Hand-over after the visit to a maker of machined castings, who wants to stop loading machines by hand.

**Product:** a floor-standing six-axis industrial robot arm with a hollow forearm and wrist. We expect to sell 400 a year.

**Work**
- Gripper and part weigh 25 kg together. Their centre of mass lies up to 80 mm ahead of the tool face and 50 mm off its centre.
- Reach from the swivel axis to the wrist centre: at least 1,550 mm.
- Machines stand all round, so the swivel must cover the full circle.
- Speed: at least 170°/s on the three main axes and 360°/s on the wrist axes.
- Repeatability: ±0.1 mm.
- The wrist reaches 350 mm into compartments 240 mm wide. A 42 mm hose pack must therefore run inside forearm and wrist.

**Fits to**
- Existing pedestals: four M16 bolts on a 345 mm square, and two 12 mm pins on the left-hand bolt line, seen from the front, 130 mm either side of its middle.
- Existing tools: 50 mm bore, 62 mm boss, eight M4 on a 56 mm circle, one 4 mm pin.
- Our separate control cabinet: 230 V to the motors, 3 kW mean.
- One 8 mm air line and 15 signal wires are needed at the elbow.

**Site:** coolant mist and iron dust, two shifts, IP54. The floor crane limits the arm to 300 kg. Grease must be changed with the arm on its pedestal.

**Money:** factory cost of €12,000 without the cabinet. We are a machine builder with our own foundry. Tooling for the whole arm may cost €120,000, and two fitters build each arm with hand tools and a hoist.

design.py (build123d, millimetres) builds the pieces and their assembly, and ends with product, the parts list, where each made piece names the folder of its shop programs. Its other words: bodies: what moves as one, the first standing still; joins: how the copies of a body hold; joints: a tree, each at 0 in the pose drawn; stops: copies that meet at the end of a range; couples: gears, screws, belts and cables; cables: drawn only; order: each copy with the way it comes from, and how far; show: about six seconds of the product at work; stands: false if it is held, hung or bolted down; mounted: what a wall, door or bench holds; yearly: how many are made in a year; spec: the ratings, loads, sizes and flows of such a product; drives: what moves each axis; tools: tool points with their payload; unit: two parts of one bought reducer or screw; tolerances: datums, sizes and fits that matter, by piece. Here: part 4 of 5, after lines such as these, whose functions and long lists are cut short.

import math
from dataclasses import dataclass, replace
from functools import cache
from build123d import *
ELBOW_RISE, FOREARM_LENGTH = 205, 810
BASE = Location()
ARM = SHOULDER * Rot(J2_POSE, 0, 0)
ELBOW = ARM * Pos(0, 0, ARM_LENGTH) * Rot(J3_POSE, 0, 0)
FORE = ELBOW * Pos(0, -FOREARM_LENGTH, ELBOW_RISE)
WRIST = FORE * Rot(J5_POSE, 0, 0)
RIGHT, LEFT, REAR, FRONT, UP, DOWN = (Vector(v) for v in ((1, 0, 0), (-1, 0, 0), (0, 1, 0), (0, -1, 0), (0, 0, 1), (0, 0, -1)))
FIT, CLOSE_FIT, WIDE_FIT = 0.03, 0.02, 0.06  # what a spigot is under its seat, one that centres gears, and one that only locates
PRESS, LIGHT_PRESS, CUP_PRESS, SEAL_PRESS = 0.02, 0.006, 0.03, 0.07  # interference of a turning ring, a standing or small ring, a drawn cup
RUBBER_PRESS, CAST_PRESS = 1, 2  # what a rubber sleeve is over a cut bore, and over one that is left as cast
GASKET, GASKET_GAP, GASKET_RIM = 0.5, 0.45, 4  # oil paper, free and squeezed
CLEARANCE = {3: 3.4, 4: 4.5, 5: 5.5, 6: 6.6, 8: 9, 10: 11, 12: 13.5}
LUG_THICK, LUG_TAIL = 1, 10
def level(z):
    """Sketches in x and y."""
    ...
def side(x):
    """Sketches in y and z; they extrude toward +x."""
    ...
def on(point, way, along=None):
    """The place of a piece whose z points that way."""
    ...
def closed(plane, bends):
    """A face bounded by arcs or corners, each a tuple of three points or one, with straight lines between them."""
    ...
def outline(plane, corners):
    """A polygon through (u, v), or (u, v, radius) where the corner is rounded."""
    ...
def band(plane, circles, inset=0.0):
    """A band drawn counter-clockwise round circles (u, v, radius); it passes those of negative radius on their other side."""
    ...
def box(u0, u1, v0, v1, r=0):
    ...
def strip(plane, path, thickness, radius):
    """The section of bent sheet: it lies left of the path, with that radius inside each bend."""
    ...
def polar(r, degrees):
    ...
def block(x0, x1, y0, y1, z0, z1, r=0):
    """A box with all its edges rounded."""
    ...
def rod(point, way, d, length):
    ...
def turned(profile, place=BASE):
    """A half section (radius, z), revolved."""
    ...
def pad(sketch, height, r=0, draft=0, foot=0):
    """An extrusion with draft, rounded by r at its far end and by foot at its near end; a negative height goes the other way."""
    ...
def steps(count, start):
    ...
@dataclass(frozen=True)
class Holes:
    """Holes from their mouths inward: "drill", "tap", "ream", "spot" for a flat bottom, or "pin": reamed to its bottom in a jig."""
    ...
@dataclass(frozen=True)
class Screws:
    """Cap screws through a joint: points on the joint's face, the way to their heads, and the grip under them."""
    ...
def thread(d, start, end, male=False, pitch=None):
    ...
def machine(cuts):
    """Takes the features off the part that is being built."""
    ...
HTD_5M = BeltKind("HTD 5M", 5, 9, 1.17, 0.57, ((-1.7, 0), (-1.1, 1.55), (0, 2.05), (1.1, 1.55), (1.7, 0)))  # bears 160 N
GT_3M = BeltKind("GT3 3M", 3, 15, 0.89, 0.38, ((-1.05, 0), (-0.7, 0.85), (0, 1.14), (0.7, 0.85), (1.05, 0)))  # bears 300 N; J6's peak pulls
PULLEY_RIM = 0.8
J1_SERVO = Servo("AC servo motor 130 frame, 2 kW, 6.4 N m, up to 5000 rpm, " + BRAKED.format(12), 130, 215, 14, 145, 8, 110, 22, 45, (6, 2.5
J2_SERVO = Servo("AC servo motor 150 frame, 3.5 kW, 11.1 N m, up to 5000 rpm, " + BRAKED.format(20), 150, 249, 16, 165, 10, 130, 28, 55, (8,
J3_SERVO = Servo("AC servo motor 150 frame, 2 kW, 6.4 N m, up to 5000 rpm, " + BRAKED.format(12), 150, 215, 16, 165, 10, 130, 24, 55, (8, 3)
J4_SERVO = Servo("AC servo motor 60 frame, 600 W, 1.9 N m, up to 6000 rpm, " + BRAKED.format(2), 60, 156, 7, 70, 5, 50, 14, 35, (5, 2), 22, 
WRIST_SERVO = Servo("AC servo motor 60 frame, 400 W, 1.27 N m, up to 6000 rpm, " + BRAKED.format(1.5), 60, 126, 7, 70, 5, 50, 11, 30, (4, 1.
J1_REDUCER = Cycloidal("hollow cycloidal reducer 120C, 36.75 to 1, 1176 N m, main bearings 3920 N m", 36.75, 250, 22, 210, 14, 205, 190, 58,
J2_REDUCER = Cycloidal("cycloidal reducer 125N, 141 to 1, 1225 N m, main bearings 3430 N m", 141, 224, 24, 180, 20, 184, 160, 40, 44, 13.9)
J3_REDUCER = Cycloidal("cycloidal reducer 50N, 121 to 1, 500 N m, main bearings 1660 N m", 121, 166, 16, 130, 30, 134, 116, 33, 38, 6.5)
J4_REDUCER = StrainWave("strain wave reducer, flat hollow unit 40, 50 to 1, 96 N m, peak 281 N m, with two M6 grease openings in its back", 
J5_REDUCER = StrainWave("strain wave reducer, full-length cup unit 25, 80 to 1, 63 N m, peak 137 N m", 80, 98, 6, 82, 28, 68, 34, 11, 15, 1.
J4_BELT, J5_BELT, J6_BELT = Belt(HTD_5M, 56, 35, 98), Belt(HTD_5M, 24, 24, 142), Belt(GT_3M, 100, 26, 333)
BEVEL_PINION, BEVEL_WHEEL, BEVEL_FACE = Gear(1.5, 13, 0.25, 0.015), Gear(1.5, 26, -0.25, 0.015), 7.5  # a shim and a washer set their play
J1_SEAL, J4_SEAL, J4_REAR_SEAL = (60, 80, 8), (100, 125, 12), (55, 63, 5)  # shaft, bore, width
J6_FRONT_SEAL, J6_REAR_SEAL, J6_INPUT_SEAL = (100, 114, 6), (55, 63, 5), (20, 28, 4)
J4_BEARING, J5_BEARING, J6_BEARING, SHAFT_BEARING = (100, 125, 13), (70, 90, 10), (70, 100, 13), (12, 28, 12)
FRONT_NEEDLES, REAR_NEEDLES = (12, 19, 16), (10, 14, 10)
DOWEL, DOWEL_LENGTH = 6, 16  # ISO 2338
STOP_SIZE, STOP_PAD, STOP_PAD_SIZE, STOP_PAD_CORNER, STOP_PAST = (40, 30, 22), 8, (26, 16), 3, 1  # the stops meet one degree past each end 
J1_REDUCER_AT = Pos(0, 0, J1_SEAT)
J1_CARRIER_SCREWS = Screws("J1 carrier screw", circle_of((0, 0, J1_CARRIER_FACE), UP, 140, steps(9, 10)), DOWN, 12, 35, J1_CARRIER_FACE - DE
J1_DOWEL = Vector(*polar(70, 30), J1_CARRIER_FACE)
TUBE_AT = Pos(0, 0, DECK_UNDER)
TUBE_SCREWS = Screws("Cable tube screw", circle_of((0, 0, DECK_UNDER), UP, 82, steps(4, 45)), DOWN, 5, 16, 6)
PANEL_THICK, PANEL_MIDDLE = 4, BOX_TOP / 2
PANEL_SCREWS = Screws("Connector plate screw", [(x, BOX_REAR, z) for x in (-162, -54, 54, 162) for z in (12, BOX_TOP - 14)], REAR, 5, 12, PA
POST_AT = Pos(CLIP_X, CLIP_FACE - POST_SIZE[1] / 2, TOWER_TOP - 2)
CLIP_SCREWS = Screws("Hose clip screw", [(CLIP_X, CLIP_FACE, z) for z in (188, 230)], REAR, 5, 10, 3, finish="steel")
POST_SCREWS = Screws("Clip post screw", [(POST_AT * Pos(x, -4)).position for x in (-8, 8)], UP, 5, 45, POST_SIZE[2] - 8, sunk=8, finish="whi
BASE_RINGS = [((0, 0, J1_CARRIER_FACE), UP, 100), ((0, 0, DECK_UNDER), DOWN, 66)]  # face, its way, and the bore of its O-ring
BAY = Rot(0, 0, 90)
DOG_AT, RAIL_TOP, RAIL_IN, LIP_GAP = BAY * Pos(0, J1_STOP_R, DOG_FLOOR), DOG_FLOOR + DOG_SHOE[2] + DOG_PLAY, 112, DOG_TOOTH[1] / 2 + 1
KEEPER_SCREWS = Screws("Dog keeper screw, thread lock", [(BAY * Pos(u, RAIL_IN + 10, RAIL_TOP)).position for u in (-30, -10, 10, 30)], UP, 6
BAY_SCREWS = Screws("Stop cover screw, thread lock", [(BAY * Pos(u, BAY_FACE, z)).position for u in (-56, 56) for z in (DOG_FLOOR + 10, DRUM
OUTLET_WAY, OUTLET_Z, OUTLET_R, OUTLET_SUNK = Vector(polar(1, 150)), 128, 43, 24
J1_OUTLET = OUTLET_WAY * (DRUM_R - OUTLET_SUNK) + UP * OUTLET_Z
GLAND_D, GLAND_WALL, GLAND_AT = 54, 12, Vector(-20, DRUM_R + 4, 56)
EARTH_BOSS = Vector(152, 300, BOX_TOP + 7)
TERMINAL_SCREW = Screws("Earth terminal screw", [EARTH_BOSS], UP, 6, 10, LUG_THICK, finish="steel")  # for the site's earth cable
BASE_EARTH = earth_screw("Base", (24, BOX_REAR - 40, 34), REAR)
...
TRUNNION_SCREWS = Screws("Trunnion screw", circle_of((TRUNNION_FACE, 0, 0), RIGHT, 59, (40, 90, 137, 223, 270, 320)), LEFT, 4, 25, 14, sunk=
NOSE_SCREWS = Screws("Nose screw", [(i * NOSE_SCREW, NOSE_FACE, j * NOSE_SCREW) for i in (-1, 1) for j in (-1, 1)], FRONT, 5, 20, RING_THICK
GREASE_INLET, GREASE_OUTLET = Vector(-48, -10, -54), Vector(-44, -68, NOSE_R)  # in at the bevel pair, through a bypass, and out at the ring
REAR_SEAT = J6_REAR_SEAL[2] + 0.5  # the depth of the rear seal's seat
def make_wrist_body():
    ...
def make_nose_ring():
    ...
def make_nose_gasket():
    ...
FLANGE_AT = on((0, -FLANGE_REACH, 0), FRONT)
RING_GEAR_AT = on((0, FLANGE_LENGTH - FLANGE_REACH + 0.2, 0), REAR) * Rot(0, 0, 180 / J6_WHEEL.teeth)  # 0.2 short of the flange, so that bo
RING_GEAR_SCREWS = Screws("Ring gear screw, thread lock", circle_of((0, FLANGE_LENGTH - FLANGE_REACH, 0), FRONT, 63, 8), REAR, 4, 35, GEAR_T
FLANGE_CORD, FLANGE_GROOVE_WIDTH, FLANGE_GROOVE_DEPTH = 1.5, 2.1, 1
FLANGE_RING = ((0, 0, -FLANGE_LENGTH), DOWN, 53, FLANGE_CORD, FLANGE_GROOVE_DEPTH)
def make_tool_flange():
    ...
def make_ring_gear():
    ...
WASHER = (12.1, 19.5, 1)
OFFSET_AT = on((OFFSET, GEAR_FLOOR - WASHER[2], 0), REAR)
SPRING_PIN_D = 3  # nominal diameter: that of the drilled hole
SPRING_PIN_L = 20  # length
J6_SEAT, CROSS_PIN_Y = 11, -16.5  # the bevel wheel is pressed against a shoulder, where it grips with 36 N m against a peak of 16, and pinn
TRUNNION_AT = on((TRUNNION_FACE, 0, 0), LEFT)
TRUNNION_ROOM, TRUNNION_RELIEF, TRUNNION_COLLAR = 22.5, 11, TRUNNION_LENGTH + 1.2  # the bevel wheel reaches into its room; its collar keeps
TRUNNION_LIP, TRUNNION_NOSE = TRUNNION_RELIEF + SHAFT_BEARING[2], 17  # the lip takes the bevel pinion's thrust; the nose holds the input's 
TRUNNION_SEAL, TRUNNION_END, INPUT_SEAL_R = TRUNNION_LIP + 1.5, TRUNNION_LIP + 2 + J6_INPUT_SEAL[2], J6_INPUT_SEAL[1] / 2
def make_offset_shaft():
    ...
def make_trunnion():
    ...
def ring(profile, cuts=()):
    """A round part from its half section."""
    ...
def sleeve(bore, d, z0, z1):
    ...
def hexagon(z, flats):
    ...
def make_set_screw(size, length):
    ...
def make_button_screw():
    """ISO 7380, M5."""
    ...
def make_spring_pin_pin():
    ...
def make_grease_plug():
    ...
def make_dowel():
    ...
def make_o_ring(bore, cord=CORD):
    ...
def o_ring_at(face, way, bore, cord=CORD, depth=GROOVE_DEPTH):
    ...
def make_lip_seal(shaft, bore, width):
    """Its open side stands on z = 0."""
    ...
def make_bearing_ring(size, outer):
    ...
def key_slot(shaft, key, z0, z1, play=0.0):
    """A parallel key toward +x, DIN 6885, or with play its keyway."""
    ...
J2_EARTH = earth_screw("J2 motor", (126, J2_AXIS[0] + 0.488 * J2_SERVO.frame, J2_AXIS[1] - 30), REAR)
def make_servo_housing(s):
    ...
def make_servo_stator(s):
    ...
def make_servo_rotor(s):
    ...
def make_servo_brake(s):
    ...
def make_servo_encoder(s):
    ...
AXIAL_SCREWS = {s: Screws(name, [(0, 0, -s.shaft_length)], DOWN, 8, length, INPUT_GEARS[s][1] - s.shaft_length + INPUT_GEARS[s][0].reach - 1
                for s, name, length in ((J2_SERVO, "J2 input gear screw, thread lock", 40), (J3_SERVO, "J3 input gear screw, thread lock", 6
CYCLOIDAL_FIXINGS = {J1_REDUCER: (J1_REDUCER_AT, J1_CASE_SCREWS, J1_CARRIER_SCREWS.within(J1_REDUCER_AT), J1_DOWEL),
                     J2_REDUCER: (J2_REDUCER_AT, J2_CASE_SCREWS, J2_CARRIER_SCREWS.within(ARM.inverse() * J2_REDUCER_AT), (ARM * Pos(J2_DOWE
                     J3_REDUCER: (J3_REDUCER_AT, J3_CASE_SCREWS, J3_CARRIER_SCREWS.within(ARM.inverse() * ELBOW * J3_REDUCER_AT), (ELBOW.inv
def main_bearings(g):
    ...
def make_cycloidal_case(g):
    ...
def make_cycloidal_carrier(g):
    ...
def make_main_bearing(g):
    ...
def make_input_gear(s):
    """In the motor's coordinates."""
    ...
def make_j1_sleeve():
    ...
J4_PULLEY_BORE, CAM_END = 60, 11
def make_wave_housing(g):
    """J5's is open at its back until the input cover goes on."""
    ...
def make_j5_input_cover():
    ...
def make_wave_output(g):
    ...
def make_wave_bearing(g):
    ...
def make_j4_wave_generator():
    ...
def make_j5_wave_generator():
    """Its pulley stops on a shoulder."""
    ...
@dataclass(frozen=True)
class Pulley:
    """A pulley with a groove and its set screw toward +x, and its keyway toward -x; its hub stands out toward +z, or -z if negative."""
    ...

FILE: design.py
PULLEY_SCREW = (3, 4)
J4_PULLEY, J5_PULLEY, J6_PULLEY = Pulley(HTD_5M, J4_BELT.driven, J4_PULLEY_BORE, flanges=(1,)), Pulley(HTD_5M, J5_BELT.driven, 12, (4, 1.5), flanges=(-1,)), Pulley(GT_3M, J6_BELT.driven, J6_SEAT, flanges=(1,))
J4_MOTOR_PULLEY, J5_MOTOR_PULLEY, J6_MOTOR_PULLEY = (Pulley(belt.kind, belt.driver, s.shaft, s.key, hub, length)  # each lies flush with its shaft's end
                                                     for belt, s, hub, length in ((J4_BELT, J4_SERVO, 28, 12), (J5_BELT, WRIST_SERVO, 22, -12), (J6_BELT, WRIST_SERVO, 22, 8)))
# The steel J6 pulley is pressed onto two flats, and an end screw clamps its hub on the bearing; the hub is the lip seal's track
J6_HUB, J6_FLATS, J6_WEB, J6_RIM, END_WASHER = 10, 9, 3, 43, (5.3, 15, 1.2)
J6_PULLEY_SEAT = TRUNNION_FACE - TRUNNION_LIP - J6_BELT_X  # where the pinion's bearing ends, from the pulley's middle
END_SCREW = Screws("Pulley end screw, thread lock", [(TRUNNION_FACE - TRUNNION_LIP - J6_HUB + 0.3, 0, 0)], LEFT, 5, 12, END_WASHER[2] + 0.3)
(J4_PULLEY_AT, J4_MOTOR_PULLEY_AT), (J5_PULLEY_AT, J5_MOTOR_PULLEY_AT), (J6_PULLEY_AT, J6_MOTOR_PULLEY_AT) = (
    (place * Rot(0, 0, belt.groove(True)), place * Pos(belt.centres, 0) * Rot(0, 0, belt.groove(False))) for place, belt in ((J4_BELT_AT, J4_BELT), (J5_BELT_AT, J5_BELT), (J6_BELT_AT, J6_BELT)))


def keyed(shaft_at, pulley_at):
    """A shaft's place, turned so that its key lies in the pulley's keyway."""
    return on(shaft_at.position, Plane(shaft_at).z_dir, -Plane(pulley_at).x_dir)


def flatted(d, across_flats, z0, z1):
    """A shaft or a bore with a flat toward +x and -x."""
    return rod((0, 0, z0), UP, d, z1 - z0) & block(-across_flats / 2, across_flats / 2, -d, d, z0, z1)


def toothed(kind, count, point):
    """An outline with so many belt teeth; point(s, along, depth) places the corners of the tooth that lies s along the pitch line."""
    bends = []
    for k in range(count):
        a, *crest, b = (Vector(point(k * kind.pitch, along, depth)) for along, depth in kind.tooth)
        bends += [(a,), tuple(crest), (b,)]
    return bends


def make_belt(belt):
    kind = belt.kind
    face, back = level(-kind.width / 2), [(0, 0, belt.radius(belt.driven) + kind.back), (belt.centres, 0, belt.radius(belt.driver) + kind.back)]
    with BuildPart() as loop:
        extrude(band(face, back), kind.width)
        extrude(closed(face, toothed(kind, belt.teeth, lambda s, along, depth: belt.point(s + kind.pitch / 2 + along, -kind.land - depth))), kind.width, mode=Mode.SUBTRACT)
    return loop.part


def pulley_blank(p):
    """Teeth and flanges."""
    r, half = p.kind.radius(p.teeth), p.kind.face / 2
    grooves = toothed(p.kind, p.teeth, lambda s, along, depth: polar(r - p.kind.land - 0.02 - 1.07 * depth, math.degrees((s + 1.1 * along) / r)))
    return pad(closed(level(-half), grooves), p.kind.face) + [rod((0, 0, way * half), DOWN * way, 2 * r + 4, PULLEY_RIM) for way in p.flanges]


def make_pulley(p):
    with BuildPart() as pulley:
        add(pulley_blank(p))
        if p.hub:
            add(rod((0, 0, 0), UP * math.copysign(1, p.hub_length), p.hub, p.kind.face / 2 + abs(p.hub_length)))
        add(rod((0, 0, -60), UP, p.bore, 120), mode=Mode.SUBTRACT)
        if p.key:
            add([key_slot(p.bore, p.key, -60, 60, FIT).rotate(Axis.Z, 180), rod((0, 0, p.screw_z), RIGHT, PULLEY_SCREW[0], p.outside + 1)], mode=Mode.SUBTRACT)
        else:
            machine(J4_PULLEY_SCREWS.within(J4_PULLEY_AT).cleared())
    return pulley.part


def make_j6_pulley():
    half, top, foot, hub = GT_3M.face / 2, J6_PULLEY_SEAT, J6_PULLEY_SEAT - J6_HUB, J6_INPUT_SEAL[0] / 2
    with BuildPart() as pulley:
        add(pulley_blank(J6_PULLEY))
        revolve(outline(Plane.XZ, [(0, top), (hub - 2, top), (hub, top - 1.5), (hub, foot + J6_WEB, 0.8), (J6_RIM, foot + J6_WEB, 2), (J6_RIM, half), (0, half)]), Axis.Z, mode=Mode.SUBTRACT)
        add([rod((0, 0, foot), DOWN, 2 * J6_RIM, half), flatted(J6_SEAT, J6_FLATS, -half, half)], mode=Mode.SUBTRACT)
    return pulley.part


BEVEL_PINION_AT, BEVEL_WHEEL_AT = on((OFFSET, 0, 0), LEFT, FRONT), on((OFFSET, 0, 0), FRONT, LEFT)
BEVEL_CONE = math.hypot(BEVEL_PINION.r, BEVEL_WHEEL.r)
BEVEL_BACK, BEVEL_HUB = -(BEVEL_FLOOR + WASHER[2] + 0.1), SPRING_PIN_L
PINION_SHIM = (12.1, 18, 0.3)  # DIN 988


def bevel_teeth(gear, mate, first_gap):
    """The toothed cone of a straight bevel gear with its apex at the origin, and the radius and height of its heel's root."""
    angle, toe = math.atan2(gear.r, mate.r), 1 - BEVEL_FACE / BEVEL_CONE
    spur = replace(gear, teeth=gear.teeth / math.cos(angle))

    def heel(r, degrees=0):
        out, aside = polar(r, degrees)
        return Vector(gear.r + (out - spur.r) * math.cos(angle), aside, mate.r - (out - spur.r) * math.sin(angle))

    tip, root = heel(spur.tip), heel(spur.root - 0.2)
    cone = turned([(0, toe * root.Z), (toe * root.X, toe * root.Z), (toe * tip.X, toe * tip.Z), (tip.X, tip.Z), (root.X, root.Z), (0, root.Z)])
    radii = (spur.root, (spur.root + spur.r) / 2, spur.r, (spur.r + spur.tip) / 2, spur.tip, spur.tip + 0.5)
    flanks = [heel(r, way * (180 / spur.teeth - spur.half(r))) for way in (1, -1) for r in radii[::way]]
    gap = Solid.make_loft([Wire.make_polygon([p * f for p in flanks]) for f in (toe - 0.05, 1.05)], ruled=True)
    return cone - [gap.rotate(Axis.Z, a) for a in steps(gear.teeth, first_gap)], root


def make_bevel_pinion():
    teeth, root = bevel_teeth(BEVEL_PINION, BEVEL_WHEEL, 180 / BEVEL_PINION.teeth)
    r, end = SHAFT_BEARING[0] / 2, OFFSET - TRUNNION_FACE + TRUNNION_LIP
    shoulder = end - SHAFT_BEARING[2] - PINION_SHIM[2]
    with BuildPart() as pinion:
        add(teeth)
        revolve(outline(Plane.XZ, [(0, root.Z - 1), (r, root.Z - 1), (r, root.Z), (r + 2, root.Z + 0.1), (r + 2, shoulder), (r + LIGHT_PRESS / 2, shoulder), (r + LIGHT_PRESS / 2, end - 0.6),
                                   (r - 0.3, end - 0.3), (0, end - 0.3)]), Axis.Z)
        add(flatted(J6_SEAT + PRESS, J6_FLATS + PRESS, J6_PULLEY_SEAT - J6_HUB + 0.3, J6_PULLEY_SEAT + 0.5).moved((WRIST * BEVEL_PINION_AT).inverse() * FORE * J6_PULLEY_AT))
        machine([END_SCREW.within(BEVEL_PINION_AT).tapped()])
    return pinion.part


def make_bevel_wheel():
    teeth, root = bevel_teeth(BEVEL_WHEEL, BEVEL_PINION, 0)
    with BuildPart() as wheel:
        add(teeth)
        add(rod((0, 0, root.Z - 1), UP, BEVEL_HUB, BEVEL_BACK - root.Z + 1))
        add([rod((0, 0, 0), UP, J6_SEAT, BEVEL_BACK), rod((-BEVEL_HUB, 0, -CROSS_PIN_Y), RIGHT, SPRING_PIN_D, 2 * BEVEL_HUB)], mode=Mode.SUBTRACT)
    return wheel.part


# ---------------------------------------------------------------- fittings
NUT_HIGH, GROMMET_SPREAD = 4, 5.3
HARNESS = {"J1 power": (11, 1, 17.5), "J1 encoder": (7, -10, 16.5), "J2 power": (13, 16, -4.5), "J2 encoder": (11, 7.5, -16), "earth": (6, -3, -20), "power trunk": (16, -14.5, -4.5),
           "encoder trunk": (12, 1.5, -1.5), "user": (8, 12, 12), "air": (8, -16.5, 9.5)}  # each lead's diameter, and its x and y in the J1 tube
POWER_PINS, ENCODER_PINS = [(-29, 2, 2, 15, 6), (0, 2, 3, 11, 4), (29, 4, 5, 6, 2.5)], [(0, 7, 6, 5, 1.6)]  # each field's middle, columns, rows, pitch and pin
USER_SOCKET_AT = [on((USER_SOCKET_X, PANEL_FACE, FITTING_Z), REAR), ELBOW * on((CABLE_BOX_FACE - GASKET_GAP - CABLE_BOX_COVER, *CABLE_BOX_FITTINGS[0][:2]), LEFT)]
AIR_FITTING_AT = [on((AIR_FITTING_X, PANEL_FACE, FITTING_Z), REAR), ELBOW * on((CABLE_BOX_FACE - GASKET_GAP - CABLE_BOX_COVER, *CABLE_BOX_FITTINGS[1][:2]), LEFT)]
FITTING_WALLS, FITTING_DEPTH = (PANEL_THICK, COVER_WALL), 12
FITTING_FLOOR, FITTING_LENGTH = 6, 28  # where the conduit ends in its fitting, and where it leaves


def make_main_socket(length, pins):
    half, inside = length / 2, box(10 - length / 2, length / 2 - 10, -17, 17, 2)
    with BuildPart() as socket:
        extrude(outline(level(0), box(-half - 5, half + 5, -SOCKET_WIDE / 2, SOCKET_WIDE / 2, 4)), SOCKET_SCREWS.grip)
        extrude(outline(level(0), box(5.5 - half, half - 5.5, 1 - SOCKET_WIDE / 2, SOCKET_WIDE / 2 - 1, 5)), 27)
        extrude(outline(level(0), inside), -14)
        extrude(outline(level(27), inside), -12, mode=Mode.SUBTRACT)
        extrude(outline(level(15), box(half - 13, half - 9, 6, 10)), 12)  # key
        for middle, columns, rows, pitch, d in pins:
            with Locations((middle, 0, 15)), GridLocations(pitch, pitch, columns, rows):
                Cylinder(d / 2, 18)
        with GridLocations(length, SOCKET_HOLES, 2, 2):
            Cylinder(CLEARANCE[4] / 2, 20, mode=Mode.SUBTRACT)
    return socket.part


@cache
def make_bulkhead(d, bore, floor):
    """A panel socket or an air fitting, with its thread toward -z."""
    return ring([(0 if floor else bore / 2, -FITTING_DEPTH), (d / 2, -FITTING_DEPTH), (d / 2, 0), (d / 2 + 3, 0), (d / 2 + 3, 3), (d / 2, 3), (d / 2, 12), (bore / 2, 12),
                 *([(bore / 2, floor), (0, floor)] if floor else [])])


@cache
def make_panel_nut(d):
    with BuildPart() as nut:
        extrude(hexagon(0, d + 4), -NUT_HIGH)
        Cylinder(d / 2, 3 * NUT_HIGH, mode=Mode.SUBTRACT)
    return nut.part


@cache
def make_hose_clip():
    path = [(5, 30), (10.5, 30), (10.5, 0), (-10.5, 0), (-10.5, 30), (-5, 30)]
    with BuildPart() as clip:
        extrude(strip(side(-8), path[::-1], CLIP_SCREWS.grip, 1), 16)
        Cylinder(CLEARANCE[5] / 2, 10, mode=Mode.SUBTRACT)
    return clip.part


def make_grommet(power, encoder):
    """With a hole for each of a motor's two leads."""
    r = GROMMET_HOLE / 2
    return ring([(0, -GROMMET_WALL - 1.5), (r + 1.5, -GROMMET_WALL - 1.5), (r + 1.5, -GROMMET_WALL), (r, -GROMMET_WALL), (r, 0), (r + 2.5, 0), (r + 2.5, 2), (0, 2)],
                [Holes("lead", [(way * GROMMET_SPREAD, 0, 2)], UP, d, GROMMET_WALL + 4, "spot") for way, d in ((-1, power), (1, encoder))])


@cache
def make_conduit_sleeve():
    """Slit rubber: squeezed by its seat, it grips the conduit's end."""
    r = (CONDUIT_SEAT + CAST_PRESS) / 2
    return ring([(CONDUIT / 2, -14), (r - 1.5, -14), (r, -12), (r, 0), (r + 2.5, 0), (r + 2.5, 3), (CONDUIT / 2, 3)])


def make_conduit_fitting():
    """It seats on a rubber washer, and its locking ring lies in a groove of the conduit.."""
    bore, r, foot = FITTING_THREAD / 2 - 2.5, CONDUIT / 2 + 3.5, 1 - HOOD_FRONT
    with BuildPart() as fitting:
        extrude(hexagon(0, 50), 8)
        revolve(outline(Plane.XZ, [(0, foot), (FITTING_THREAD / 2, foot), (FITTING_THREAD / 2, 0), (r, 0), (r, FITTING_LENGTH, 2), (0, FITTING_LENGTH)]), Axis.Z)
        add(turned([(0, foot), (bore + 1.5, foot), (bore, foot + 1.5), (bore, FITTING_FLOOR), (CONDUIT / 2, FITTING_FLOOR), (CONDUIT / 2, FITTING_LENGTH), (0, FITTING_LENGTH)]), mode=Mode.SUBTRACT)
    return fitting.part


def make_p_clip_band():
    r, b = P_CLIP_D / 2 + P_CLIP_LINER + P_CLIP_T / 2, P_CLIP_BEND + P_CLIP_T / 2  # to the middle of the band: the loop, the upper leg's bend
    zl, zu = r + P_CLIP_T / 2, 1.5 * P_CLIP_T + 0.2
    fall = math.asin((zl - zu - b) / (r + b))
    xb = (r + b) * math.cos(fall)
    deg = math.degrees(fall)
    with BuildPart() as band:
        with BuildLine(Plane.XZ) as path:
            Line((P_CLIP_END, P_CLIP_T / 2), (0, P_CLIP_T / 2))
            CenterArc((0, zl), r, -90, -270 - deg)
            CenterArc((xb, zu + b), b, 180 - deg, 90 + deg)
            Line((xb, zu), (P_CLIP_END, zu))
        with BuildSketch(Plane(origin=(P_CLIP_END, 0, P_CLIP_T / 2), x_dir=(0, 1, 0), z_dir=(-1, 0, 0))):
            Rectangle(P_CLIP_W, P_CLIP_T)
        sweep(path=path.line)
        with Locations((P_CLIP_HX, 0)):
            Cylinder(P_CLIP_HOLE / 2, 10, mode=Mode.SUBTRACT)
        fillet(band.edges().filter_by(Axis.Z).group_by(Axis.X)[-1], 0.4 * P_CLIP_W)  # the legs' rounded ends
    return band.part

def make_p_clip_liner():
    r = P_CLIP_D / 2 + P_CLIP_LINER  # the band's inside
    zl = r + P_CLIP_T
    with BuildPart() as liner:
        with BuildSketch(Plane.YZ) as channel:  # a channel that grips the band's edges
            with Locations((0, (P_CLIP_T + P_CLIP_LINER - 0.8) / 2)):
                Rectangle(P_CLIP_WIDE, P_CLIP_T + P_CLIP_LINER + 0.8)
            with Locations((0, P_CLIP_T / 2)):
                Rectangle(P_CLIP_W + 0.1, P_CLIP_T + 0.1, mode=Mode.SUBTRACT)
            with Locations((0, -0.5)):
                Rectangle(P_CLIP_W - 4, 1.2, mode=Mode.SUBTRACT)
        extrude(amount=P_CLIP_RUN)
        revolve(channel.sketch, axis=Axis((0, 0, zl), (0, 1, 0)), revolution_arc=P_CLIP_ARC)
        split(bisect_by=Plane.XY)  # the screw presses the lips flat on the face below
    return liner.part


@cache
def make_earth_lug():
    with BuildPart() as lug:
        extrude(band(level(0), [(0, 0, 4), (LUG_TAIL - 2, 0, 2)]), LUG_THICK)
        Cylinder(2.15, 3 * LUG_THICK, mode=Mode.SUBTRACT)
    return lug.part


@cache
def make_harness_clamp():
    """Slit rubber with a hole for each lead: squeezed by its seat, it grips and seals them."""
    r, neck_end = (GLAND_D + RUBBER_PRESS) / 2, -GLAND_WALL - 1
    return ring([(0, neck_end - 3), (r - 1, neck_end - 3), (r + 1, neck_end), (r, neck_end), (r, 0), (r + 2, 0), (r + 2, 2), (0, 2)],
                [Holes("lead", [(u, v, 2)], UP, d, GLAND_WALL + 7, "spot") for d, u, v in HARNESS.values()])


@cache
def make_lead_bush():
    """Slit rubber: it grips a wrist motor's two leads in the drive tube, and stands out over the hole's edge.."""
    r, long = (LEAD_HOLE + RUBBER_PRESS / 2) / 2, DRIVE_JOURNAL + 2
    return ring([(0, -long), (r - 0.6, -long), (r, 1 - long), (r, -0.5), (0, -0.5)], [Holes("lead", [(way * LEAD_SPREAD, 0, 0) for way in (-1, 1)], UP, 5, long + 1, "spot")])


def make_access_plug():
    r = ACCESS / 2
    return ring([(0, -1), (r - 2, -1), (r - 2, -HUMP_WALL - 2), (r - 0.5, -HUMP_WALL - 2), (r + 0.5, -HUMP_WALL), (r, -HUMP_WALL), (r, 0), (r + 2, 0), (r + 1.5, 1.2), (0, 1.2)])


# ================================================================ assembly
MOTOR_PARTS = ("housing", "stator", "brake", "encoder")
J4_ROTOR_AT, J5_ROTOR_AT, J6_ROTOR_AT = keyed(J4_SERVO_AT, J4_MOTOR_PULLEY_AT), keyed(J5_SERVO_AT, J5_MOTOR_PULLEY_AT), keyed(J6_SERVO_AT, J6_MOTOR_PULLEY_AT)
J1_SET_SCREW = (5, 6)
STOPS_AT = [*(ARM * place for place in ARM_STOPS), J1_STOP_SEATS[0]]
CLAMPS_AT = [on(GLAND_AT + FRONT * GLAND_WALL, FRONT, LEFT), Pos(0, 0, HARNESS_PLATE_Z + HARNESS_PLATE_THICK)]
WRIST_PLATES_AT = [FORE * place * Rot(0, 0, 90) for place in (J5_SERVO_AT, J6_SERVO_AT)]
J4_BEARING_AT, SUPPORT_AT, J6_BEARING_AT = ELBOW * on((0, J4_BEARING_Y, ELBOW_RISE), FRONT), FORE * on((-FORK_OUT, 0, 0), RIGHT), WRIST * on((0, J6_BEARING_Y, 0), FRONT)
SHAFT_BEARING_AT = WRIST * TRUNNION_AT * Pos(0, 0, TRUNNION_RELIEF)
CABLE_BOX_AT, ROUND_COVER_AT, CASE_COVER_AT, NEAR_AT, FAR_AT = (link * Pos(way * GASKET_GAP) for link, way in ((ELBOW, LEFT), (ELBOW, RIGHT), (ELBOW, REAR), (FORE, RIGHT), (FORE, LEFT)))
PLUGS_AT = [*(Pos(p) for p in (*J1_PLUGS, J2_VENT)), *(ARM * on(p, LEFT) for p in ARM_PLUGS), ELBOW * on(J3_VENT, REAR), WRIST * on(GREASE_INLET, DOWN), WRIST * on(GREASE_OUTLET, UP),
            on(J1_OUTLET, OUTLET_WAY, UP)]
O_RINGS = {"J1 reducer": J1_RINGS[0], "J1 motor": J1_RINGS[1], "J1 carrier": BASE_RINGS[0], "Cable tube": BASE_RINGS[1], "J2 reducer": J2_RINGS[0], "J2 carrier": ARM_RINGS[0], "J3 carrier": ARM_RINGS[1],
           "J5 output": J5_RING}
EARTHS = [(BASE, PANEL_EARTH, DOWN), (BASE, TURRET_EARTH, DOWN), (BASE, SIDE_PLATE_EARTH, DOWN), (BASE, BASE_EARTH, UP), (BASE, HARNESS_EARTH, RIGHT), (BASE, J2_EARTH, DOWN), (ELBOW, ELBOW_EARTH, DOWN)]
EARTHS_AT = [link * on(screw.points[0], screw.way, tail) for link, screw, tail in EARTHS]
PULLEYS = [(ELBOW * J4_MOTOR_PULLEY_AT, J4_MOTOR_PULLEY), (FORE * J5_MOTOR_PULLEY_AT, J5_MOTOR_PULLEY), (FORE * J5_PULLEY_AT, J5_PULLEY), (FORE * J6_MOTOR_PULLEY_AT, J6_MOTOR_PULLEY)]
CLIPS_AT = [place * Pos(-P_CLIP_HX, 0) for place in (ELBOW * BOX_CLIP_AT, FORE * TUBE_CLIP_AT)]
DOWELS_AT = [Pos(J1_DOWEL), ARM * on(J2_DOWEL, RIGHT), ARM * on(J3_DOWEL, RIGHT), FORE * on(ROOT_DOWEL, FRONT)]

if __name__ == "__main__":
    assembly = Compound(children=[
        BASE * make_base(),  # Base-1
        TUBE_AT * make_cable_tube(),  # Cable tube-1
        *TUBE_SCREWS.copies(BASE),  # Cable tube screw
        J1_LINER_AT * make_j1_liner(),  # J1 liner-1
        *[place * make_harness_clamp() for place in CLAMPS_AT],  # Harness clamp
        DOG_AT * make_stop_dog(),  # Stop dog-1
        BAY * make_dog_keeper(),  # Dog keeper-1
        *KEEPER_SCREWS.copies(BASE),  # Dog keeper screw, thread lock
        BAY * make_stop_cover(),  # Stop cover-1
        *BAY_SCREWS.copies(BASE),  # Stop cover screw, thread lock
        Pos(EARTH_BOSS) * sleeve(6.4, 11, 0, LUG_THICK),  # Earth terminal washer-1
        *TERMINAL_SCREW.copies(BASE),  # Earth terminal screw
        o_ring_at(*BASE_RINGS[0]) * make_o_ring(BASE_RINGS[0][2]),  # J1 carrier O-ring-1
        o_ring_at(*BASE_RINGS[1]) * make_o_ring(BASE_RINGS[1][2]),  # Cable tube O-ring-1
        BASE * make_connector_plate_gasket(),  # Connector plate gasket-1
        BASE * make_connector_plate(),  # Connector plate-1
        *PANEL_SCREWS.copies(BASE),  # Connector plate screw
        on((POWER_SOCKET[0], PANEL_FACE, POWER_SOCKET[1]), REAR) * make_main_socket(POWER_SOCKET[2], POWER_PINS),  # Power socket-1
        on((ENCODER_SOCKET[0], PANEL_FACE, ENCODER_SOCKET[1]), REAR) * make_main_socket(ENCODER_SOCKET[2], ENCODER_PINS),  # Encoder socket-1
        *SOCKET_SCREWS.copies(BASE),  # Socket screw
        *[place * make_bulkhead(USER_SOCKET, 16, 3) for place in USER_SOCKET_AT],  # User socket
        *[place * Pos(0, 0, -wall) * make_panel_nut(USER_SOCKET) for place, wall in zip(USER_SOCKET_AT, FITTING_WALLS)],  # User socket nut
        *[place * make_bulkhead(AIR_FITTING, 8, 0) for place in AIR_FITTING_AT],  # Air fitting
        *[place * Pos(0, 0, -wall) * make_panel_nut(AIR_FITTING) for place, wall in zip(AIR_FITTING_AT, FITTING_WALLS)],  # Air fitting nut
        BASE * make_battery_cover_gasket(),  # Battery cover gasket-1
        BASE * make_battery_cover(),  # Battery cover-1
        *BATTERY_SCREWS.copies(BASE),  # Battery cover screw
        *[on((x, BATTERY_FACE + SHEET, z), FRONT) * sleeve(BOARD_SCREWS.size, STANDOFF_D, 0, BOARD_STANDOFF + SHEET) for x, z in BOARD_POSTS],  # Standoff
        BOARD_AT * make_battery_board(),  # Battery board-1
        *BOARD_SCREWS.copies(BASE),  # Board screw
        POST_AT * make_clip_post(),  # Clip post-1
        *POST_SCREWS.copies(BASE),  # Clip post screw
        *[on(p, REAR) * make_hose_clip() for p in CLIP_SCREWS.points],  # Hose clip
        *CLIP_SCREWS.copies(BASE),  # Hose clip screw

        J1_REDUCER_AT * make_cycloidal_carrier(J1_REDUCER),  # J1 reducer carrier-1
        J1_REDUCER_AT * make_cycloidal_case(J1_REDUCER),  # J1 reducer case-1
        *[J1_REDUCER_AT * Pos(0, 0, z) * make_main_bearing(J1_REDUCER) for z in main_bearings(J1_REDUCER)[1]],  # J1 main bearing
        J1_REDUCER_AT * make_j1_sleeve(),  # J1 input sleeve-1
        *J1_CARRIER_SCREWS.copies(BASE),  # J1 carrier screw
        *J1_CASE_SCREWS.copies(BASE),  # J1 case screw
        *[place * Pos(0, 0, -DOWEL_LENGTH / 2) * make_dowel() for place in DOWELS_AT],  # Dowel
        J1_WHEEL_AT * make_centre_gear(),  # Centre gear-1
        *J1_WHEEL_SCREWS.copies(BASE),  # Centre gear screw, thread lock
        BASE * make_turret(),  # Turret-1
        o_ring_at(*J1_RINGS[0]) * make_o_ring(J1_RINGS[0][2]),  # J1 reducer O-ring-1
        o_ring_at(*J1_RINGS[1]) * make_o_ring(J1_RINGS[1][2]),  # J1 motor O-ring-1
        Pos(0, 0, GEAR_ROOF) * make_lip_seal(*J1_SEAL),  # J1 lip seal-1
        *[place * make_grease_plug() for place in PLUGS_AT],  # Grease plug
        J1_SERVO_AT * make_servo_housing(J1_SERVO),  # J1 motor housing-1
        J1_SERVO_AT * make_servo_stator(J1_SERVO),  # J1 motor stator-1
        J1_SERVO_AT * make_servo_brake(J1_SERVO),  # J1 motor brake-1
        J1_SERVO_AT * make_servo_encoder(J1_SERVO),  # J1 motor encoder-1
        J1_SERVO_AT * Rot(0, 0, J1_SERVO_ANGLE + 180) * make_servo_rotor(J1_SERVO),  # J1 motor rotor-1
        *J1_SERVO_SCREWS.copies(BASE),  # J1 motor screw
        J1_PINION_AT * make_j1_pinion(),  # J1 pinion-1
        J1_PINION_AT * on((J1_SERVO.shaft / 2 + J1_SERVO.key[1] + J1_SET_SCREW[1], 0, SET_SCREW_Z), RIGHT) * make_set_screw(*J1_SET_SCREW),  # J1 pinion set screw, thread lock-1
        BASE * make_side_plate(),  # Side plate-1
        *SIDE_PLATE_SCREWS.copies(BASE),  # Side plate screw, thread lock
        *[place * sleeve(4.3, 8, 0, LUG_THICK) for place in EARTHS_AT],  # Earth lock washer
        *[place * Pos(0, 0, LUG_THICK) * make_earth_lug() for place in EARTHS_AT],  # Earth lug
        *BASE_EARTH.copies(BASE),  # Base earth screw
        *TURRET_EARTH.copies(BASE),  # Turret earth screw
        *SIDE_PLATE_EARTH.copies(BASE),  # Side plate earth screw
        *PANEL_EARTH.copies(BASE),  # Connector plate earth screw
        *HARNESS_EARTH.copies(BASE),  # Harness earth screw
        *J2_EARTH.copies(BASE),  # J2 motor earth screw
        *ELBOW_EARTH.copies(ELBOW),  # Elbow earth screw
        BASE * make_harness_plate(),  # Harness plate-1
        *HARNESS_SCREWS.copies(BASE),  # Harness plate screw, thread lock
        BASE * make_lifting_bracket(),  # Lifting bracket-1
        *LIFT_SCREWS.copies(BASE),  # Lifting bracket screw
        BASE * make_cable_bracket(),  # Cable bracket-1
        *BRACKET_SCREWS.copies(BASE),  # Cable bracket screw, thread lock
        BASE * make_hood_lid(),  # Hood lid-1
        *HOOD_SCREWS.copies(BASE),  # Hood lid screw

        J2_REDUCER_AT * make_cycloidal_case(J2_REDUCER),  # J2 reducer case-1
        J2_REDUCER_AT * make_cycloidal_carrier(J2_REDUCER),  # J2 reducer carrier-1
        *[J2_REDUCER_AT * Pos(0, 0, z) * make_main_bearing(J2_REDUCER) for z in main_bearings(J2_REDUCER)[1]],  # J2 main bearing
        J2_SERVO_AT * make_input_gear(J2_SERVO),  # J2 input gear-1
        *AXIAL_SCREWS[J2_SERVO].copies(J2_SERVO_AT),  # J2 input gear screw, thread lock
        *J2_CASE_SCREWS.copies(BASE),  # J2 case screw
        o_ring_at(*J2_RINGS[0]) * make_o_ring(J2_RINGS[0][2]),  # J2 reducer O-ring-1
        *[link * o_ring_at(*seal) * make_o_ring(seal[2]) for link, seal in ((BASE, J2_RINGS[1]), (ELBOW, J3_RINGS[0]), (ELBOW, J3_RINGS[1]))],  # O-ring
        J2_SERVO_AT * make_servo_housing(J2_SERVO),  # J2 motor housing-1
        J2_SERVO_AT * make_servo_stator(J2_SERVO),  # J2 motor stator-1
        J2_SERVO_AT * make_servo_brake(J2_SERVO),  # J2 motor brake-1
        J2_SERVO_AT * make_servo_encoder(J2_SERVO),  # J2 motor encoder-1
        J2_SERVO_AT * make_servo_rotor(J2_SERVO),  # J2 motor rotor-1
        *J2_SERVO_SCREWS.copies(BASE),  # J2 motor screw
        ARM * make_lower_arm(),  # Lower arm-1
        ARM * o_ring_at(*ARM_RINGS[0]) * make_o_ring(ARM_RINGS[0][2]),  # J2 carrier O-ring-1
        ARM * o_ring_at(*ARM_RINGS[1]) * make_o_ring(ARM_RINGS[1][2]),  # J3 carrier O-ring-1
        on(CONDUIT_START, FRONT) * make_conduit_fitting(),  # Conduit fitting-1
        ELBOW * CLAMP_AT * on((0, 0, 0), REAR) * make_conduit_sleeve(),  # Conduit sleeve-1
        *J2_CARRIER_SCREWS.copies(ARM),  # J2 carrier screw
        *[ARM * on((ARM_IN - PLUG_SUNK - PLUG_THICK, *hole), RIGHT) * make_core_plug() for hole in CORE_HOLES],  # Core plug
        ARM * make_conduit_guard(),  # Conduit guard-1
        *GUARD_SCREWS.copies(ARM),  # Conduit guard screw
        *[place * make_stop_block() for place in STOPS_AT],  # Stop block
        *[place * on((end * STOP_SIZE[0] / 2, 0, STOP_SIZE[2] - STOP_PAD_SIZE[1] / 2), RIGHT * end) * make_stop_pad() for place in STOPS_AT for end in (-1, 1)],  # Stop pad
        *STOP_SCREWS.copies(ARM),  # Stop screw
        *J1_STOP_SCREWS.copies(BASE),  # J1 stop screw, thread lock
        *SWITCH_SCREWS.copies(ARM),  # Switch seat screw

        ELBOW * J3_REDUCER_AT * make_cycloidal_case(J3_REDUCER),  # J3 reducer case-1
        ELBOW * J3_REDUCER_AT * make_cycloidal_carrier(J3_REDUCER),  # J3 reducer carrier-1
        *[ELBOW * J3_REDUCER_AT * Pos(0, 0, z) * make_main_bearing(J3_REDUCER) for z in main_bearings(J3_REDUCER)[1]],  # J3 main bearing
        ELBOW * J3_SERVO_AT * make_input_gear(J3_SERVO),  # J3 input gear-1
        *AXIAL_SCREWS[J3_SERVO].copies(ELBOW * J3_SERVO_AT),  # J3 input gear screw, thread lock
        *J3_CASE_SCREWS.copies(ELBOW),  # J3 case screw
        *J3_CARRIER_SCREWS.copies(ARM),  # J3 carrier screw
        ELBOW * J3_SERVO_AT * make_servo_housing(J3_SERVO),  # J3 motor housing-1
        ELBOW * J3_SERVO_AT * make_servo_stator(J3_SERVO),  # J3 motor stator-1
        ELBOW * J3_SERVO_AT * make_servo_brake(J3_SERVO),  # J3 motor brake-1
        ELBOW * J3_SERVO_AT * make_servo_encoder(J3_SERVO),  # J3 motor encoder-1
        ELBOW * J3_SERVO_AT * make_servo_rotor(J3_SERVO),  # J3 motor rotor-1
        *J3_SERVO_SCREWS.copies(ELBOW),  # J3 motor screw
        ELBOW * make_elbow_housing(),  # Elbow housing-1
        ELBOW * make_cable_box_gasket(),  # Cable box gasket-1
        CABLE_BOX_AT * make_cable_box_cover(),  # Cable box cover-1
        *CABLE_BOX_SCREWS.copies(CABLE_BOX_AT),  # Cable box screw
        *CLAMP_SCREWS.copies(CABLE_BOX_AT),  # Conduit clamp screw
        ELBOW * make_round_cover_gasket(),  # Round cover gasket-1
        ROUND_COVER_AT * PORT_AT * make_round_cover(),  # Round cover-1
        *PORT_SCREWS.copies(ROUND_COVER_AT),  # Round cover screw
        ELBOW * on(GROMMETS[0], REAR) * make_grommet(11, 9),  # J3 grommet-1

        ELBOW * on(GROMMETS[1], REAR) * make_grommet(9, 9),  # J4 grommet-1

        ELBOW * J4_REDUCER_AT * make_wave_housing(J4_REDUCER),  # J4 reducer housing-1
        ELBOW * J4_REDUCER_AT * make_wave_bearing(J4_REDUCER),  # J4 output bearing-1
        ELBOW * J4_REDUCER_AT * make_wave_output(J4_REDUCER),  # J4 reducer output-1
        ELBOW * J4_REDUCER_AT * make_j4_wave_generator(),  # J4 wave generator-1
        *J4_CASE_SCREWS.copies(ELBOW),  # J4 case screw
        *[ELBOW * J4_REDUCER_AT * on(p, DOWN) * make_set_screw(*J4_GREASE_SCREW) for p in J4_GREASE_HOLES.points],  # J4 grease screw, thread lock
        ELBOW * J4_PULLEY_AT * make_pulley(J4_PULLEY),  # J4 pulley-1
        *J4_PULLEY_SCREWS.copies(ELBOW),  # J4 pulley screw, thread lock
        ELBOW * J4_MOTOR_PULLEY_AT * make_pulley(J4_MOTOR_PULLEY),  # J4 motor pulley-1
        *[place * pulley.screw_at * make_set_screw(*PULLEY_SCREW) for place, pulley in PULLEYS],  # Pulley set screw, thread lock
        ELBOW * J4_BELT_AT * make_belt(J4_BELT),  # J4 belt-1
        ELBOW * J4_SERVO_AT * make_servo_housing(J4_SERVO),  # J4 motor housing-1
        ELBOW * J4_SERVO_AT * make_servo_stator(J4_SERVO),  # J4 motor stator-1
        ELBOW * J4_SERVO_AT * make_servo_brake(J4_SERVO),  # J4 motor brake-1
        ELBOW * J4_SERVO_AT * make_servo_encoder(J4_SERVO),  # J4 motor encoder-1
        ELBOW * J4_ROTOR_AT * make_servo_rotor(J4_SERVO),  # J4 motor rotor-1
        *J4_SERVO_SCREWS.copies(ELBOW),  # J4 motor screw
        ELBOW * make_j4_plate_gasket(),  # J4 plate gasket-1
        ELBOW * make_j4_motor_plate(),  # J4 motor plate-1
        *J4_PLATE_SCREWS.copies(ELBOW),  # J4 plate screw
        ELBOW * make_motor_guard(),  # Motor guard-1
        *MOTOR_GUARD_SCREWS.copies(ELBOW),  # Motor guard screw
        ELBOW * on((J4_SERVO_XZ[0], BUFFER_Y, J4_SERVO_XZ[1]), FRONT) * make_guard_buffer(),  # Guard buffer-1
        ELBOW * make_belt_case_gasket(),  # Belt case gasket-1
        CASE_COVER_AT * make_belt_case_cover(),  # Belt case cover-1
        *CASE_SCREWS.copies(CASE_COVER_AT),  # Belt case screw
        CASE_COVER_AT * on((0, CASE_REAR + CASE_COVER, ELBOW_RISE), FRONT) * make_lip_seal(*J4_REAR_SEAL),  # J4 rear lip seal-1
        ELBOW * LINER_AT * make_j4_liner(),  # J4 liner-1
        ELBOW * DRIVE_TUBE_AT * make_drive_tube(),  # Drive tube-1
        *DRIVE_SCREWS.copies(ELBOW),  # Drive tube screw
        *[FORE * on(p, FRONT) * make_lead_bush() for p in LEAD_WAYS],  # Lead bush
        *[place * make_p_clip_band() for place in CLIPS_AT],  # P-clip band
        *[place * make_p_clip_liner() for place in CLIPS_AT],  # P-clip liner
        *BOX_CLIP_SCREW.copies(ELBOW),  # Box clip screw, thread lock
        *TUBE_CLIP_SCREW.copies(FORE),  # Tube clip screw, thread lock
        J4_BEARING_AT * make_bearing_ring(J4_BEARING, True),  # J4 bearing outer ring-1
        J4_BEARING_AT * make_bearing_ring(J4_BEARING, False),  # J4 bearing inner ring-1
        ELBOW * on((0, BARREL_FRONT + J4_SEAL[2], ELBOW_RISE), FRONT) * make_lip_seal(*J4_SEAL),  # J4 lip seal-1

        FORE * make_forearm(),  # Forearm-1
        *[FORE * on(p, FRONT) * make_cone_washer() for p in ROOT_SCREWS.shifted(ROOT_THICK - CONE_SUNK)],  # Cone washer
        *ROOT_SCREWS.copies(FORE),  # Forearm screw, thread lock
        FORE * on((0, HUMP_FRONT, ACCESS_Z), FRONT) * make_access_plug(),  # Access plug-1
        FORE * make_near_cover_gasket(),  # Near cover gasket-1
        NEAR_AT * make_near_cover(),  # Near cover-1
        *NEAR_SCREWS.copies(NEAR_AT),  # Near cover screw
        FORE * make_far_cover_gasket(),  # Far cover gasket-1
        FAR_AT * make_far_cover(),  # Far cover-1
        *FAR_SCREWS.copies(FAR_AT),  # Far cover screw
        *[place * make_wrist_motor_plate() for place in WRIST_PLATES_AT],  # Wrist motor plate
        *J5_PLATE_SCREWS.copies(FORE),  # J5 plate screw
        *J6_PLATE_SCREWS.copies(FORE),  # J6 plate screw
        *[FORE * place * make_servo_housing(WRIST_SERVO) for place in (J5_SERVO_AT, J6_SERVO_AT)],  # Wrist motor housing
        *[FORE * place * make_servo_stator(WRIST_SERVO) for place in (J5_SERVO_AT, J6_SERVO_AT)],  # Wrist motor stator
        *[FORE * place * make_servo_brake(WRIST_SERVO) for place in (J5_SERVO_AT, J6_SERVO_AT)],  # Wrist motor brake
        *[FORE * place * make_servo_encoder(WRIST_SERVO) for place in (J5_SERVO_AT, J6_SERVO_AT)],  # Wrist motor encoder
        *[FORE * place * make_servo_rotor(WRIST_SERVO) for place in (J5_ROTOR_AT, J6_ROTOR_AT)],  # Wrist motor rotor
        *J5_SERVO_SCREWS.copies(FORE),  # J5 motor screw
        *J6_SERVO_SCREWS.copies(FORE),  # J6 motor screw
        FORE * J5_MOTOR_PULLEY_AT * make_pulley(J5_MOTOR_PULLEY),  # J5 motor pulley-1
        FORE * J5_PULLEY_AT * make_pulley(J5_PULLEY),  # J5 pulley-1
        FORE * J5_BELT_AT * make_belt(J5_BELT),  # J5 belt-1
        FORE * J5_REDUCER_AT * make_wave_housing(J5_REDUCER),  # J5 reducer housing-1
        FORE * J5_REDUCER_AT * make_wave_bearing(J5_REDUCER),  # J5 output bearing-1
        FORE * J5_REDUCER_AT * make_wave_output(J5_REDUCER),  # J5 reducer output-1
        FORE * keyed(J5_REDUCER_AT, J5_PULLEY_AT) * make_j5_wave_generator(),  # J5 wave generator-1
        FORE * J5_REDUCER_AT * make_j5_input_cover(),  # J5 input cover-1
        *J5_CASE_SCREWS.copies(FORE),  # J5 case screw
        SUPPORT_AT * make_bearing_ring(J5_BEARING, True),  # Support bearing outer ring-1
        SUPPORT_AT * make_bearing_ring(J5_BEARING, False),  # Support bearing inner ring-1

        WRIST * make_wrist_body(),  # Wrist body-1
        WRIST * o_ring_at(*J5_RING) * make_o_ring(J5_RING[2]),  # J5 output O-ring-1
        *EAR_SCREWS.copies(WRIST),  # Wrist screw, thread lock
        WRIST * TRUNNION_AT * make_trunnion(),  # Trunnion-1
        *TRUNNION_SCREWS.copies(WRIST),  # Trunnion screw
        FORE * J6_MOTOR_PULLEY_AT * make_pulley(J6_MOTOR_PULLEY),  # J6 motor pulley-1
        FORE * J6_PULLEY_AT * make_j6_pulley(),  # J6 pulley-1
        WRIST * on(END_SCREW.shifted(END_SCREW.grip)[0], RIGHT) * sleeve(*END_WASHER[:2], 0, END_WASHER[2]),  # Pulley end washer-1
        WRIST * on(END_SCREW.shifted(END_SCREW.grip)[0], LEFT) * make_button_screw(),  # Pulley end screw, thread lock-1
        WRIST * TRUNNION_AT * Pos(0, 0, TRUNNION_SEAL) * make_lip_seal(*J6_INPUT_SEAL),  # J6 input lip seal-1
        FORE * J6_BELT_AT * make_belt(J6_BELT),  # J6 belt-1
        SHAFT_BEARING_AT * make_bearing_ring(SHAFT_BEARING, True),  # Pinion bearing outer ring-1
        SHAFT_BEARING_AT * make_bearing_ring(SHAFT_BEARING, False),  # Pinion bearing inner ring-1
        WRIST * BEVEL_PINION_AT * make_bevel_pinion(),  # Bevel pinion-1
        SHAFT_BEARING_AT * sleeve(*PINION_SHIM[:2], -PINION_SHIM[2], 0),  # Pinion shim-1
        WRIST * BEVEL_WHEEL_AT * make_bevel_wheel(),  # Bevel wheel-1
        WRIST * on((OFFSET - SPRING_PIN_L / 2, CROSS_PIN_Y, 0), LEFT) * make_spring_pin_pin(),  # Bevel wheel pin-1
        WRIST * OFFSET_AT * make_offset_shaft(),  # Offset shaft-1
        WRIST * on((OFFSET, GEAR_FLOOR, 0), REAR) * sleeve(FRONT_NEEDLES[0] + FIT, FRONT_NEEDLES[1], 0, FRONT_NEEDLES[2]),  # Front needle bearing-1
        WRIST * on((OFFSET, REAR_NEEDLES_Y, 0), REAR) * sleeve(REAR_NEEDLES[0] + FIT, REAR_NEEDLES[1], 0, REAR_NEEDLES[2]),  # Needle bearing-1
        *[WRIST * on((OFFSET, y, 0), REAR) * sleeve(*WASHER[:2], 0, WASHER[2]) for y in (GEAR_FLOOR - WASHER[2], BEVEL_FLOOR)],  # Thrust washer
        WRIST * RING_GEAR_AT * make_ring_gear(),  # Ring gear-1
        *RING_GEAR_SCREWS.copies(WRIST),  # Ring gear screw, thread lock
        J6_BEARING_AT * make_bearing_ring(J6_BEARING, True),  # J6 bearing outer ring-1
        J6_BEARING_AT * make_bearing_ring(J6_BEARING, False),  # J6 bearing inner ring-1
        WRIST * on((0, HEAD_FLOOR + REAR_SEAT - J6_REAR_SEAL[2], 0), REAR) * make_lip_seal(*J6_REAR_SEAL),  # J6 rear lip seal-1
        WRIST * on((0, RING_FACE + J6_FRONT_SEAL[2] + 0.5, 0), FRONT) * make_lip_seal(*J6_FRONT_SEAL),  # J6 front lip seal-1
        J6_BEARING_AT * sleeve(*J6_SHIM[:2], -J6_SHIM[2], 0),  # J6 bearing shim-1
        WRIST * make_nose_gasket(),  # Nose gasket-1
        WRIST * make_nose_ring(),  # Nose ring-1
        *NOSE_SCREWS.copies(WRIST),  # Nose screw
        WRIST * FLANGE_AT * o_ring_at(*FLANGE_RING) * make_o_ring(FLANGE_RING[2], FLANGE_CORD),  # Flange O-ring-1
        WRIST * FLANGE_AT * make_tool_flange(),  # Tool flange-1
    ])


# ================================================================ product
WHITE, BLACK, IRON, LIGHT, SHEET_STEEL, GEAR_STEEL = "white paint", "#1c1c1e paint", "ductile iron", "aluminium A356", "mild steel S235", "case-hardening steel 16MnCr5"
TOUGH_STEEL = "structural steel S355"
MADE = {  # material and finish
    "Base": ("cast iron", WHITE), "Cable tube": ("steel C45", "blackened steel"), "Connector plate": (SHEET_STEEL, WHITE), "Battery cover": (SHEET_STEEL, WHITE), "Battery board": ("FR4", "green plastic"),
    "Turret": (IRON, WHITE), "Centre gear": (GEAR_STEEL, "steel"), "J1 pinion": (GEAR_STEEL, "steel"), "Side plate": (SHEET_STEEL, WHITE), "Lifting bracket": (SHEET_STEEL, "#f6a912 paint"),
    "Cable bracket": (SHEET_STEEL, WHITE), "Hood lid": (SHEET_STEEL, WHITE), "Lower arm": (IRON, WHITE), "Core plug": ("free-cutting steel 11SMnPb30", WHITE), "Conduit guard": (SHEET_STEEL, WHITE),
    "Stop block": ("steel C45", WHITE), "Stop pad": ("rubber", "black rubber"), "Elbow housing": (LIGHT, WHITE), "Cable box cover": (LIGHT, WHITE), "Round cover": ("aluminium 6061-T6", WHITE),
    "Belt case cover": ("aluminium 6061-T6", WHITE), "J4 liner": ("steel C45", "nickel"), "J4 motor plate": (SHEET_STEEL, WHITE), "Motor guard": (SHEET_STEEL, BLACK),
    "Drive tube": ("steel C45", "steel"), "Forearm": (LIGHT, WHITE), "Near cover": (LIGHT, WHITE), "Far cover": (LIGHT, WHITE), "Wrist motor plate": (SHEET_STEEL, "zinc steel"),
    "Wrist body": (LIGHT, WHITE), "Nose ring": (SHEET_STEEL, WHITE), "Tool flange": ("alloy steel 42CrMo4", "nickel"), "Ring gear": (GEAR_STEEL, "steel"),
    "Offset shaft": (GEAR_STEEL, "steel"), "Trunnion": ("steel C45", "steel"), "Clip post": ("steel C45", WHITE), "Guard buffer": ("rubber", "black rubber"),
    "Stop dog": (TOUGH_STEEL, "steel"), "Dog keeper": (TOUGH_STEEL, "zinc steel"), "Stop cover": (TOUGH_STEEL, WHITE), "J1 liner": ("acetal (POM)", "black plastic"),
    "Harness plate": (SHEET_STEEL, "zinc steel"), "Cone washer": ("steel C45", "zinc steel"),
    **{name + " gasket": ("card", "card") for name in ("Connector plate", "Battery cover", "Cable box", "Round cover", "Belt case", "J4 plate", "Near cover", "Far cover", "Nose")},
}
SCREWS = {
    "base": [TUBE_SCREWS, PANEL_SCREWS, SOCKET_SCREWS, BATTERY_SCREWS, BOARD_SCREWS, POST_SCREWS, CLIP_SCREWS, J1_CARRIER_SCREWS, KEEPER_SCREWS, BAY_SCREWS, TERMINAL_SCREW, BASE_EARTH, PANEL_EARTH],
    "turret": [J1_CASE_SCREWS, J1_SERVO_SCREWS, SIDE_PLATE_SCREWS, LIFT_SCREWS, BRACKET_SCREWS, HOOD_SCREWS, J2_CASE_SCREWS, J2_SERVO_SCREWS, J1_STOP_SCREWS, HARNESS_SCREWS,
               TURRET_EARTH, SIDE_PLATE_EARTH, HARNESS_EARTH, J2_EARTH],
    "lower arm": [J2_CARRIER_SCREWS, J3_CARRIER_SCREWS, GUARD_SCREWS, STOP_SCREWS, SWITCH_SCREWS],
    "elbow": [J3_CASE_SCREWS, J3_SERVO_SCREWS, CABLE_BOX_SCREWS, CLAMP_SCREWS, PORT_SCREWS, J4_CASE_SCREWS, J4_SERVO_SCREWS, J4_PLATE_SCREWS, MOTOR_GUARD_SCREWS, CASE_SCREWS, ELBOW_EARTH, BOX_CLIP_SCREW],
    "forearm": [DRIVE_SCREWS, ROOT_SCREWS, NEAR_SCREWS, FAR_SCREWS, J5_PLATE_SCREWS, J6_PLATE_SCREWS, J5_SERVO_SCREWS, J6_SERVO_SCREWS, J5_CASE_SCREWS, TUBE_CLIP_SCREW],
    "wrist": [EAR_SCREWS, TRUNNION_SCREWS, NOSE_SCREWS], "flange": [RING_GEAR_SCREWS], "J1 input": [J1_WHEEL_SCREWS], "J2 rotor": [AXIAL_SCREWS[J2_SERVO]], "J3 rotor": [AXIAL_SCREWS[J3_SERVO]],
    "J4 input": [J4_PULLEY_SCREWS],
}


def bought(name, material, finish, grams, **more):
    return {"bought": name, "material": material, "finish": finish, "grams": round(grams, 1), **more}


def servo_pieces(name, s):
    shares = {"housing": ("aluminium", BLACK, 0.27), "stator": ("steel", "copper", 0.4), "brake": ("steel", "zinc steel", 0.08), "encoder": ("PC", "black plastic", 0.01), "rotor": ("steel", "steel", 0.24)}
    pieces = {f"{name} motor {part}": bought(s.name, material, finish, 1000 * s.kg * share) for part, (material, finish, share) in shares.items()}
    if s in AXIAL_SCREWS:
        pieces[f"{name} motor rotor"]["threads"] = AXIAL_SCREWS[s].threads()
    if s == J2_SERVO:
        pieces[f"{name} motor housing"]["threads"] = J2_EARTH.within(J2_SERVO_AT).threads()
    return pieces

def cycloidal_pieces(name, g, input_name, **more):
    return {f"{name} reducer case": bought(g.name, "steel", WHITE, 300 * g.kg), f"{name} main bearing": bought(g.name, "bearing steel", "ground steel", 12 * g.kg),
            f"{name} reducer carrier": bought(g.name, "steel", "steel", 640 * g.kg, threads=CYCLOIDAL_FIXINGS[g][2].threads()), input_name: bought(g.name, "steel", "steel", 36 * g.kg, **more)}


def wave_pieces(name, g, shares, threads):
    """shares: each part's grams in a kilogram."""
    return {f"{name} {part}": bought(g.name, *(("bearing steel", "ground steel") if "bearing" in part else ("steel", "steel")), share * g.kg, threads=threads.get(part, [])) for part, share in shares.items()}


def bearing_pieces(name, kind, size, grams):
    return {f"{name} {part} ring": bought(kind.format(*size), "bearing steel", "ground steel", grams * share) for part, share in (("outer", 0.55), ("inner", 0.45))}


def pulley_name(p):
    return f"timing pulley {p.kind.name}, {p.teeth} teeth, {p.kind.width} wide, {('one flange', 'two flanges')[len(p.flanges) - 1]}, bore {p.bore}"


def pulley_piece(p):
    threads = [thread(PULLEY_SCREW[0], (p.bore / 2, 0, p.screw_z), (min(p.outside, p.bore / 2 + 9), 0, p.screw_z))] if p.key else []
    return bought(pulley_name(p), "aluminium", "aluminium", (4 * p.kind.radius(p.teeth)**2 - p.bore**2) * p.kind.face / 470 + abs(p.hub_length), threads=threads)


def belt_piece(belt):
    kind, length = belt.kind, belt.teeth * belt.kind.pitch
    return bought(f"timing belt {kind.name}, {kind.width} wide, endless, {length} long, {belt.teeth} teeth", "rubber", "black rubber", length * kind.pitch * kind.width / 1300, flexible=True)


def seal_piece(size):
    return bought("rotary shaft seal NBR {} x {} x {}".format(*size), "rubber NBR", "black rubber", (size[1]**2 - size[0]**2) * size[2] / 1200)


def bulkhead_pieces(name, kind, d, grams):
    return {name: bought(kind, "brass", "nickel", grams, threads=[thread(d, (0, 0, 0), (0, 0, -FITTING_DEPTH), True, 1)]),
            name + " nut": bought(f"panel nut M{d} x 1", "brass", "nickel", d / 3.5, threads=[thread(d, (0, 0, 0), (0, 0, -NUT_HIGH), pitch=1)])}


P_CLIP = "P-clip 14 mm, band 12 wide, rubber-lined steel, M5"
BEVEL_PAIR = "straight bevel gear pair, module 1.5, 13 and 26 teeth, case-hardened and lapped, shaft and bore ground to order"
PIECES = {
    **{name: {"folder": name.lower().replace(" ", "_"), "material": material, "finish": finish} for name, (material, finish) in MADE.items()},
    **{s.name: {"bought": f"ISO4762 M{s.size}x{s.length}", "finish": s.finish} for group in SCREWS.values() for s in group},
    **servo_pieces("J1", J1_SERVO), **servo_pieces("J2", J2_SERVO), **servo_pieces("J3", J3_SERVO), **servo_pieces("J4", J4_SERVO), **servo_pieces("Wrist", WRIST_SERVO),
    **cycloidal_pieces("J1", J1_REDUCER, "J1 input sleeve", threads=J1_WHEEL_SCREWS.within(J1_REDUCER_AT).threads()),
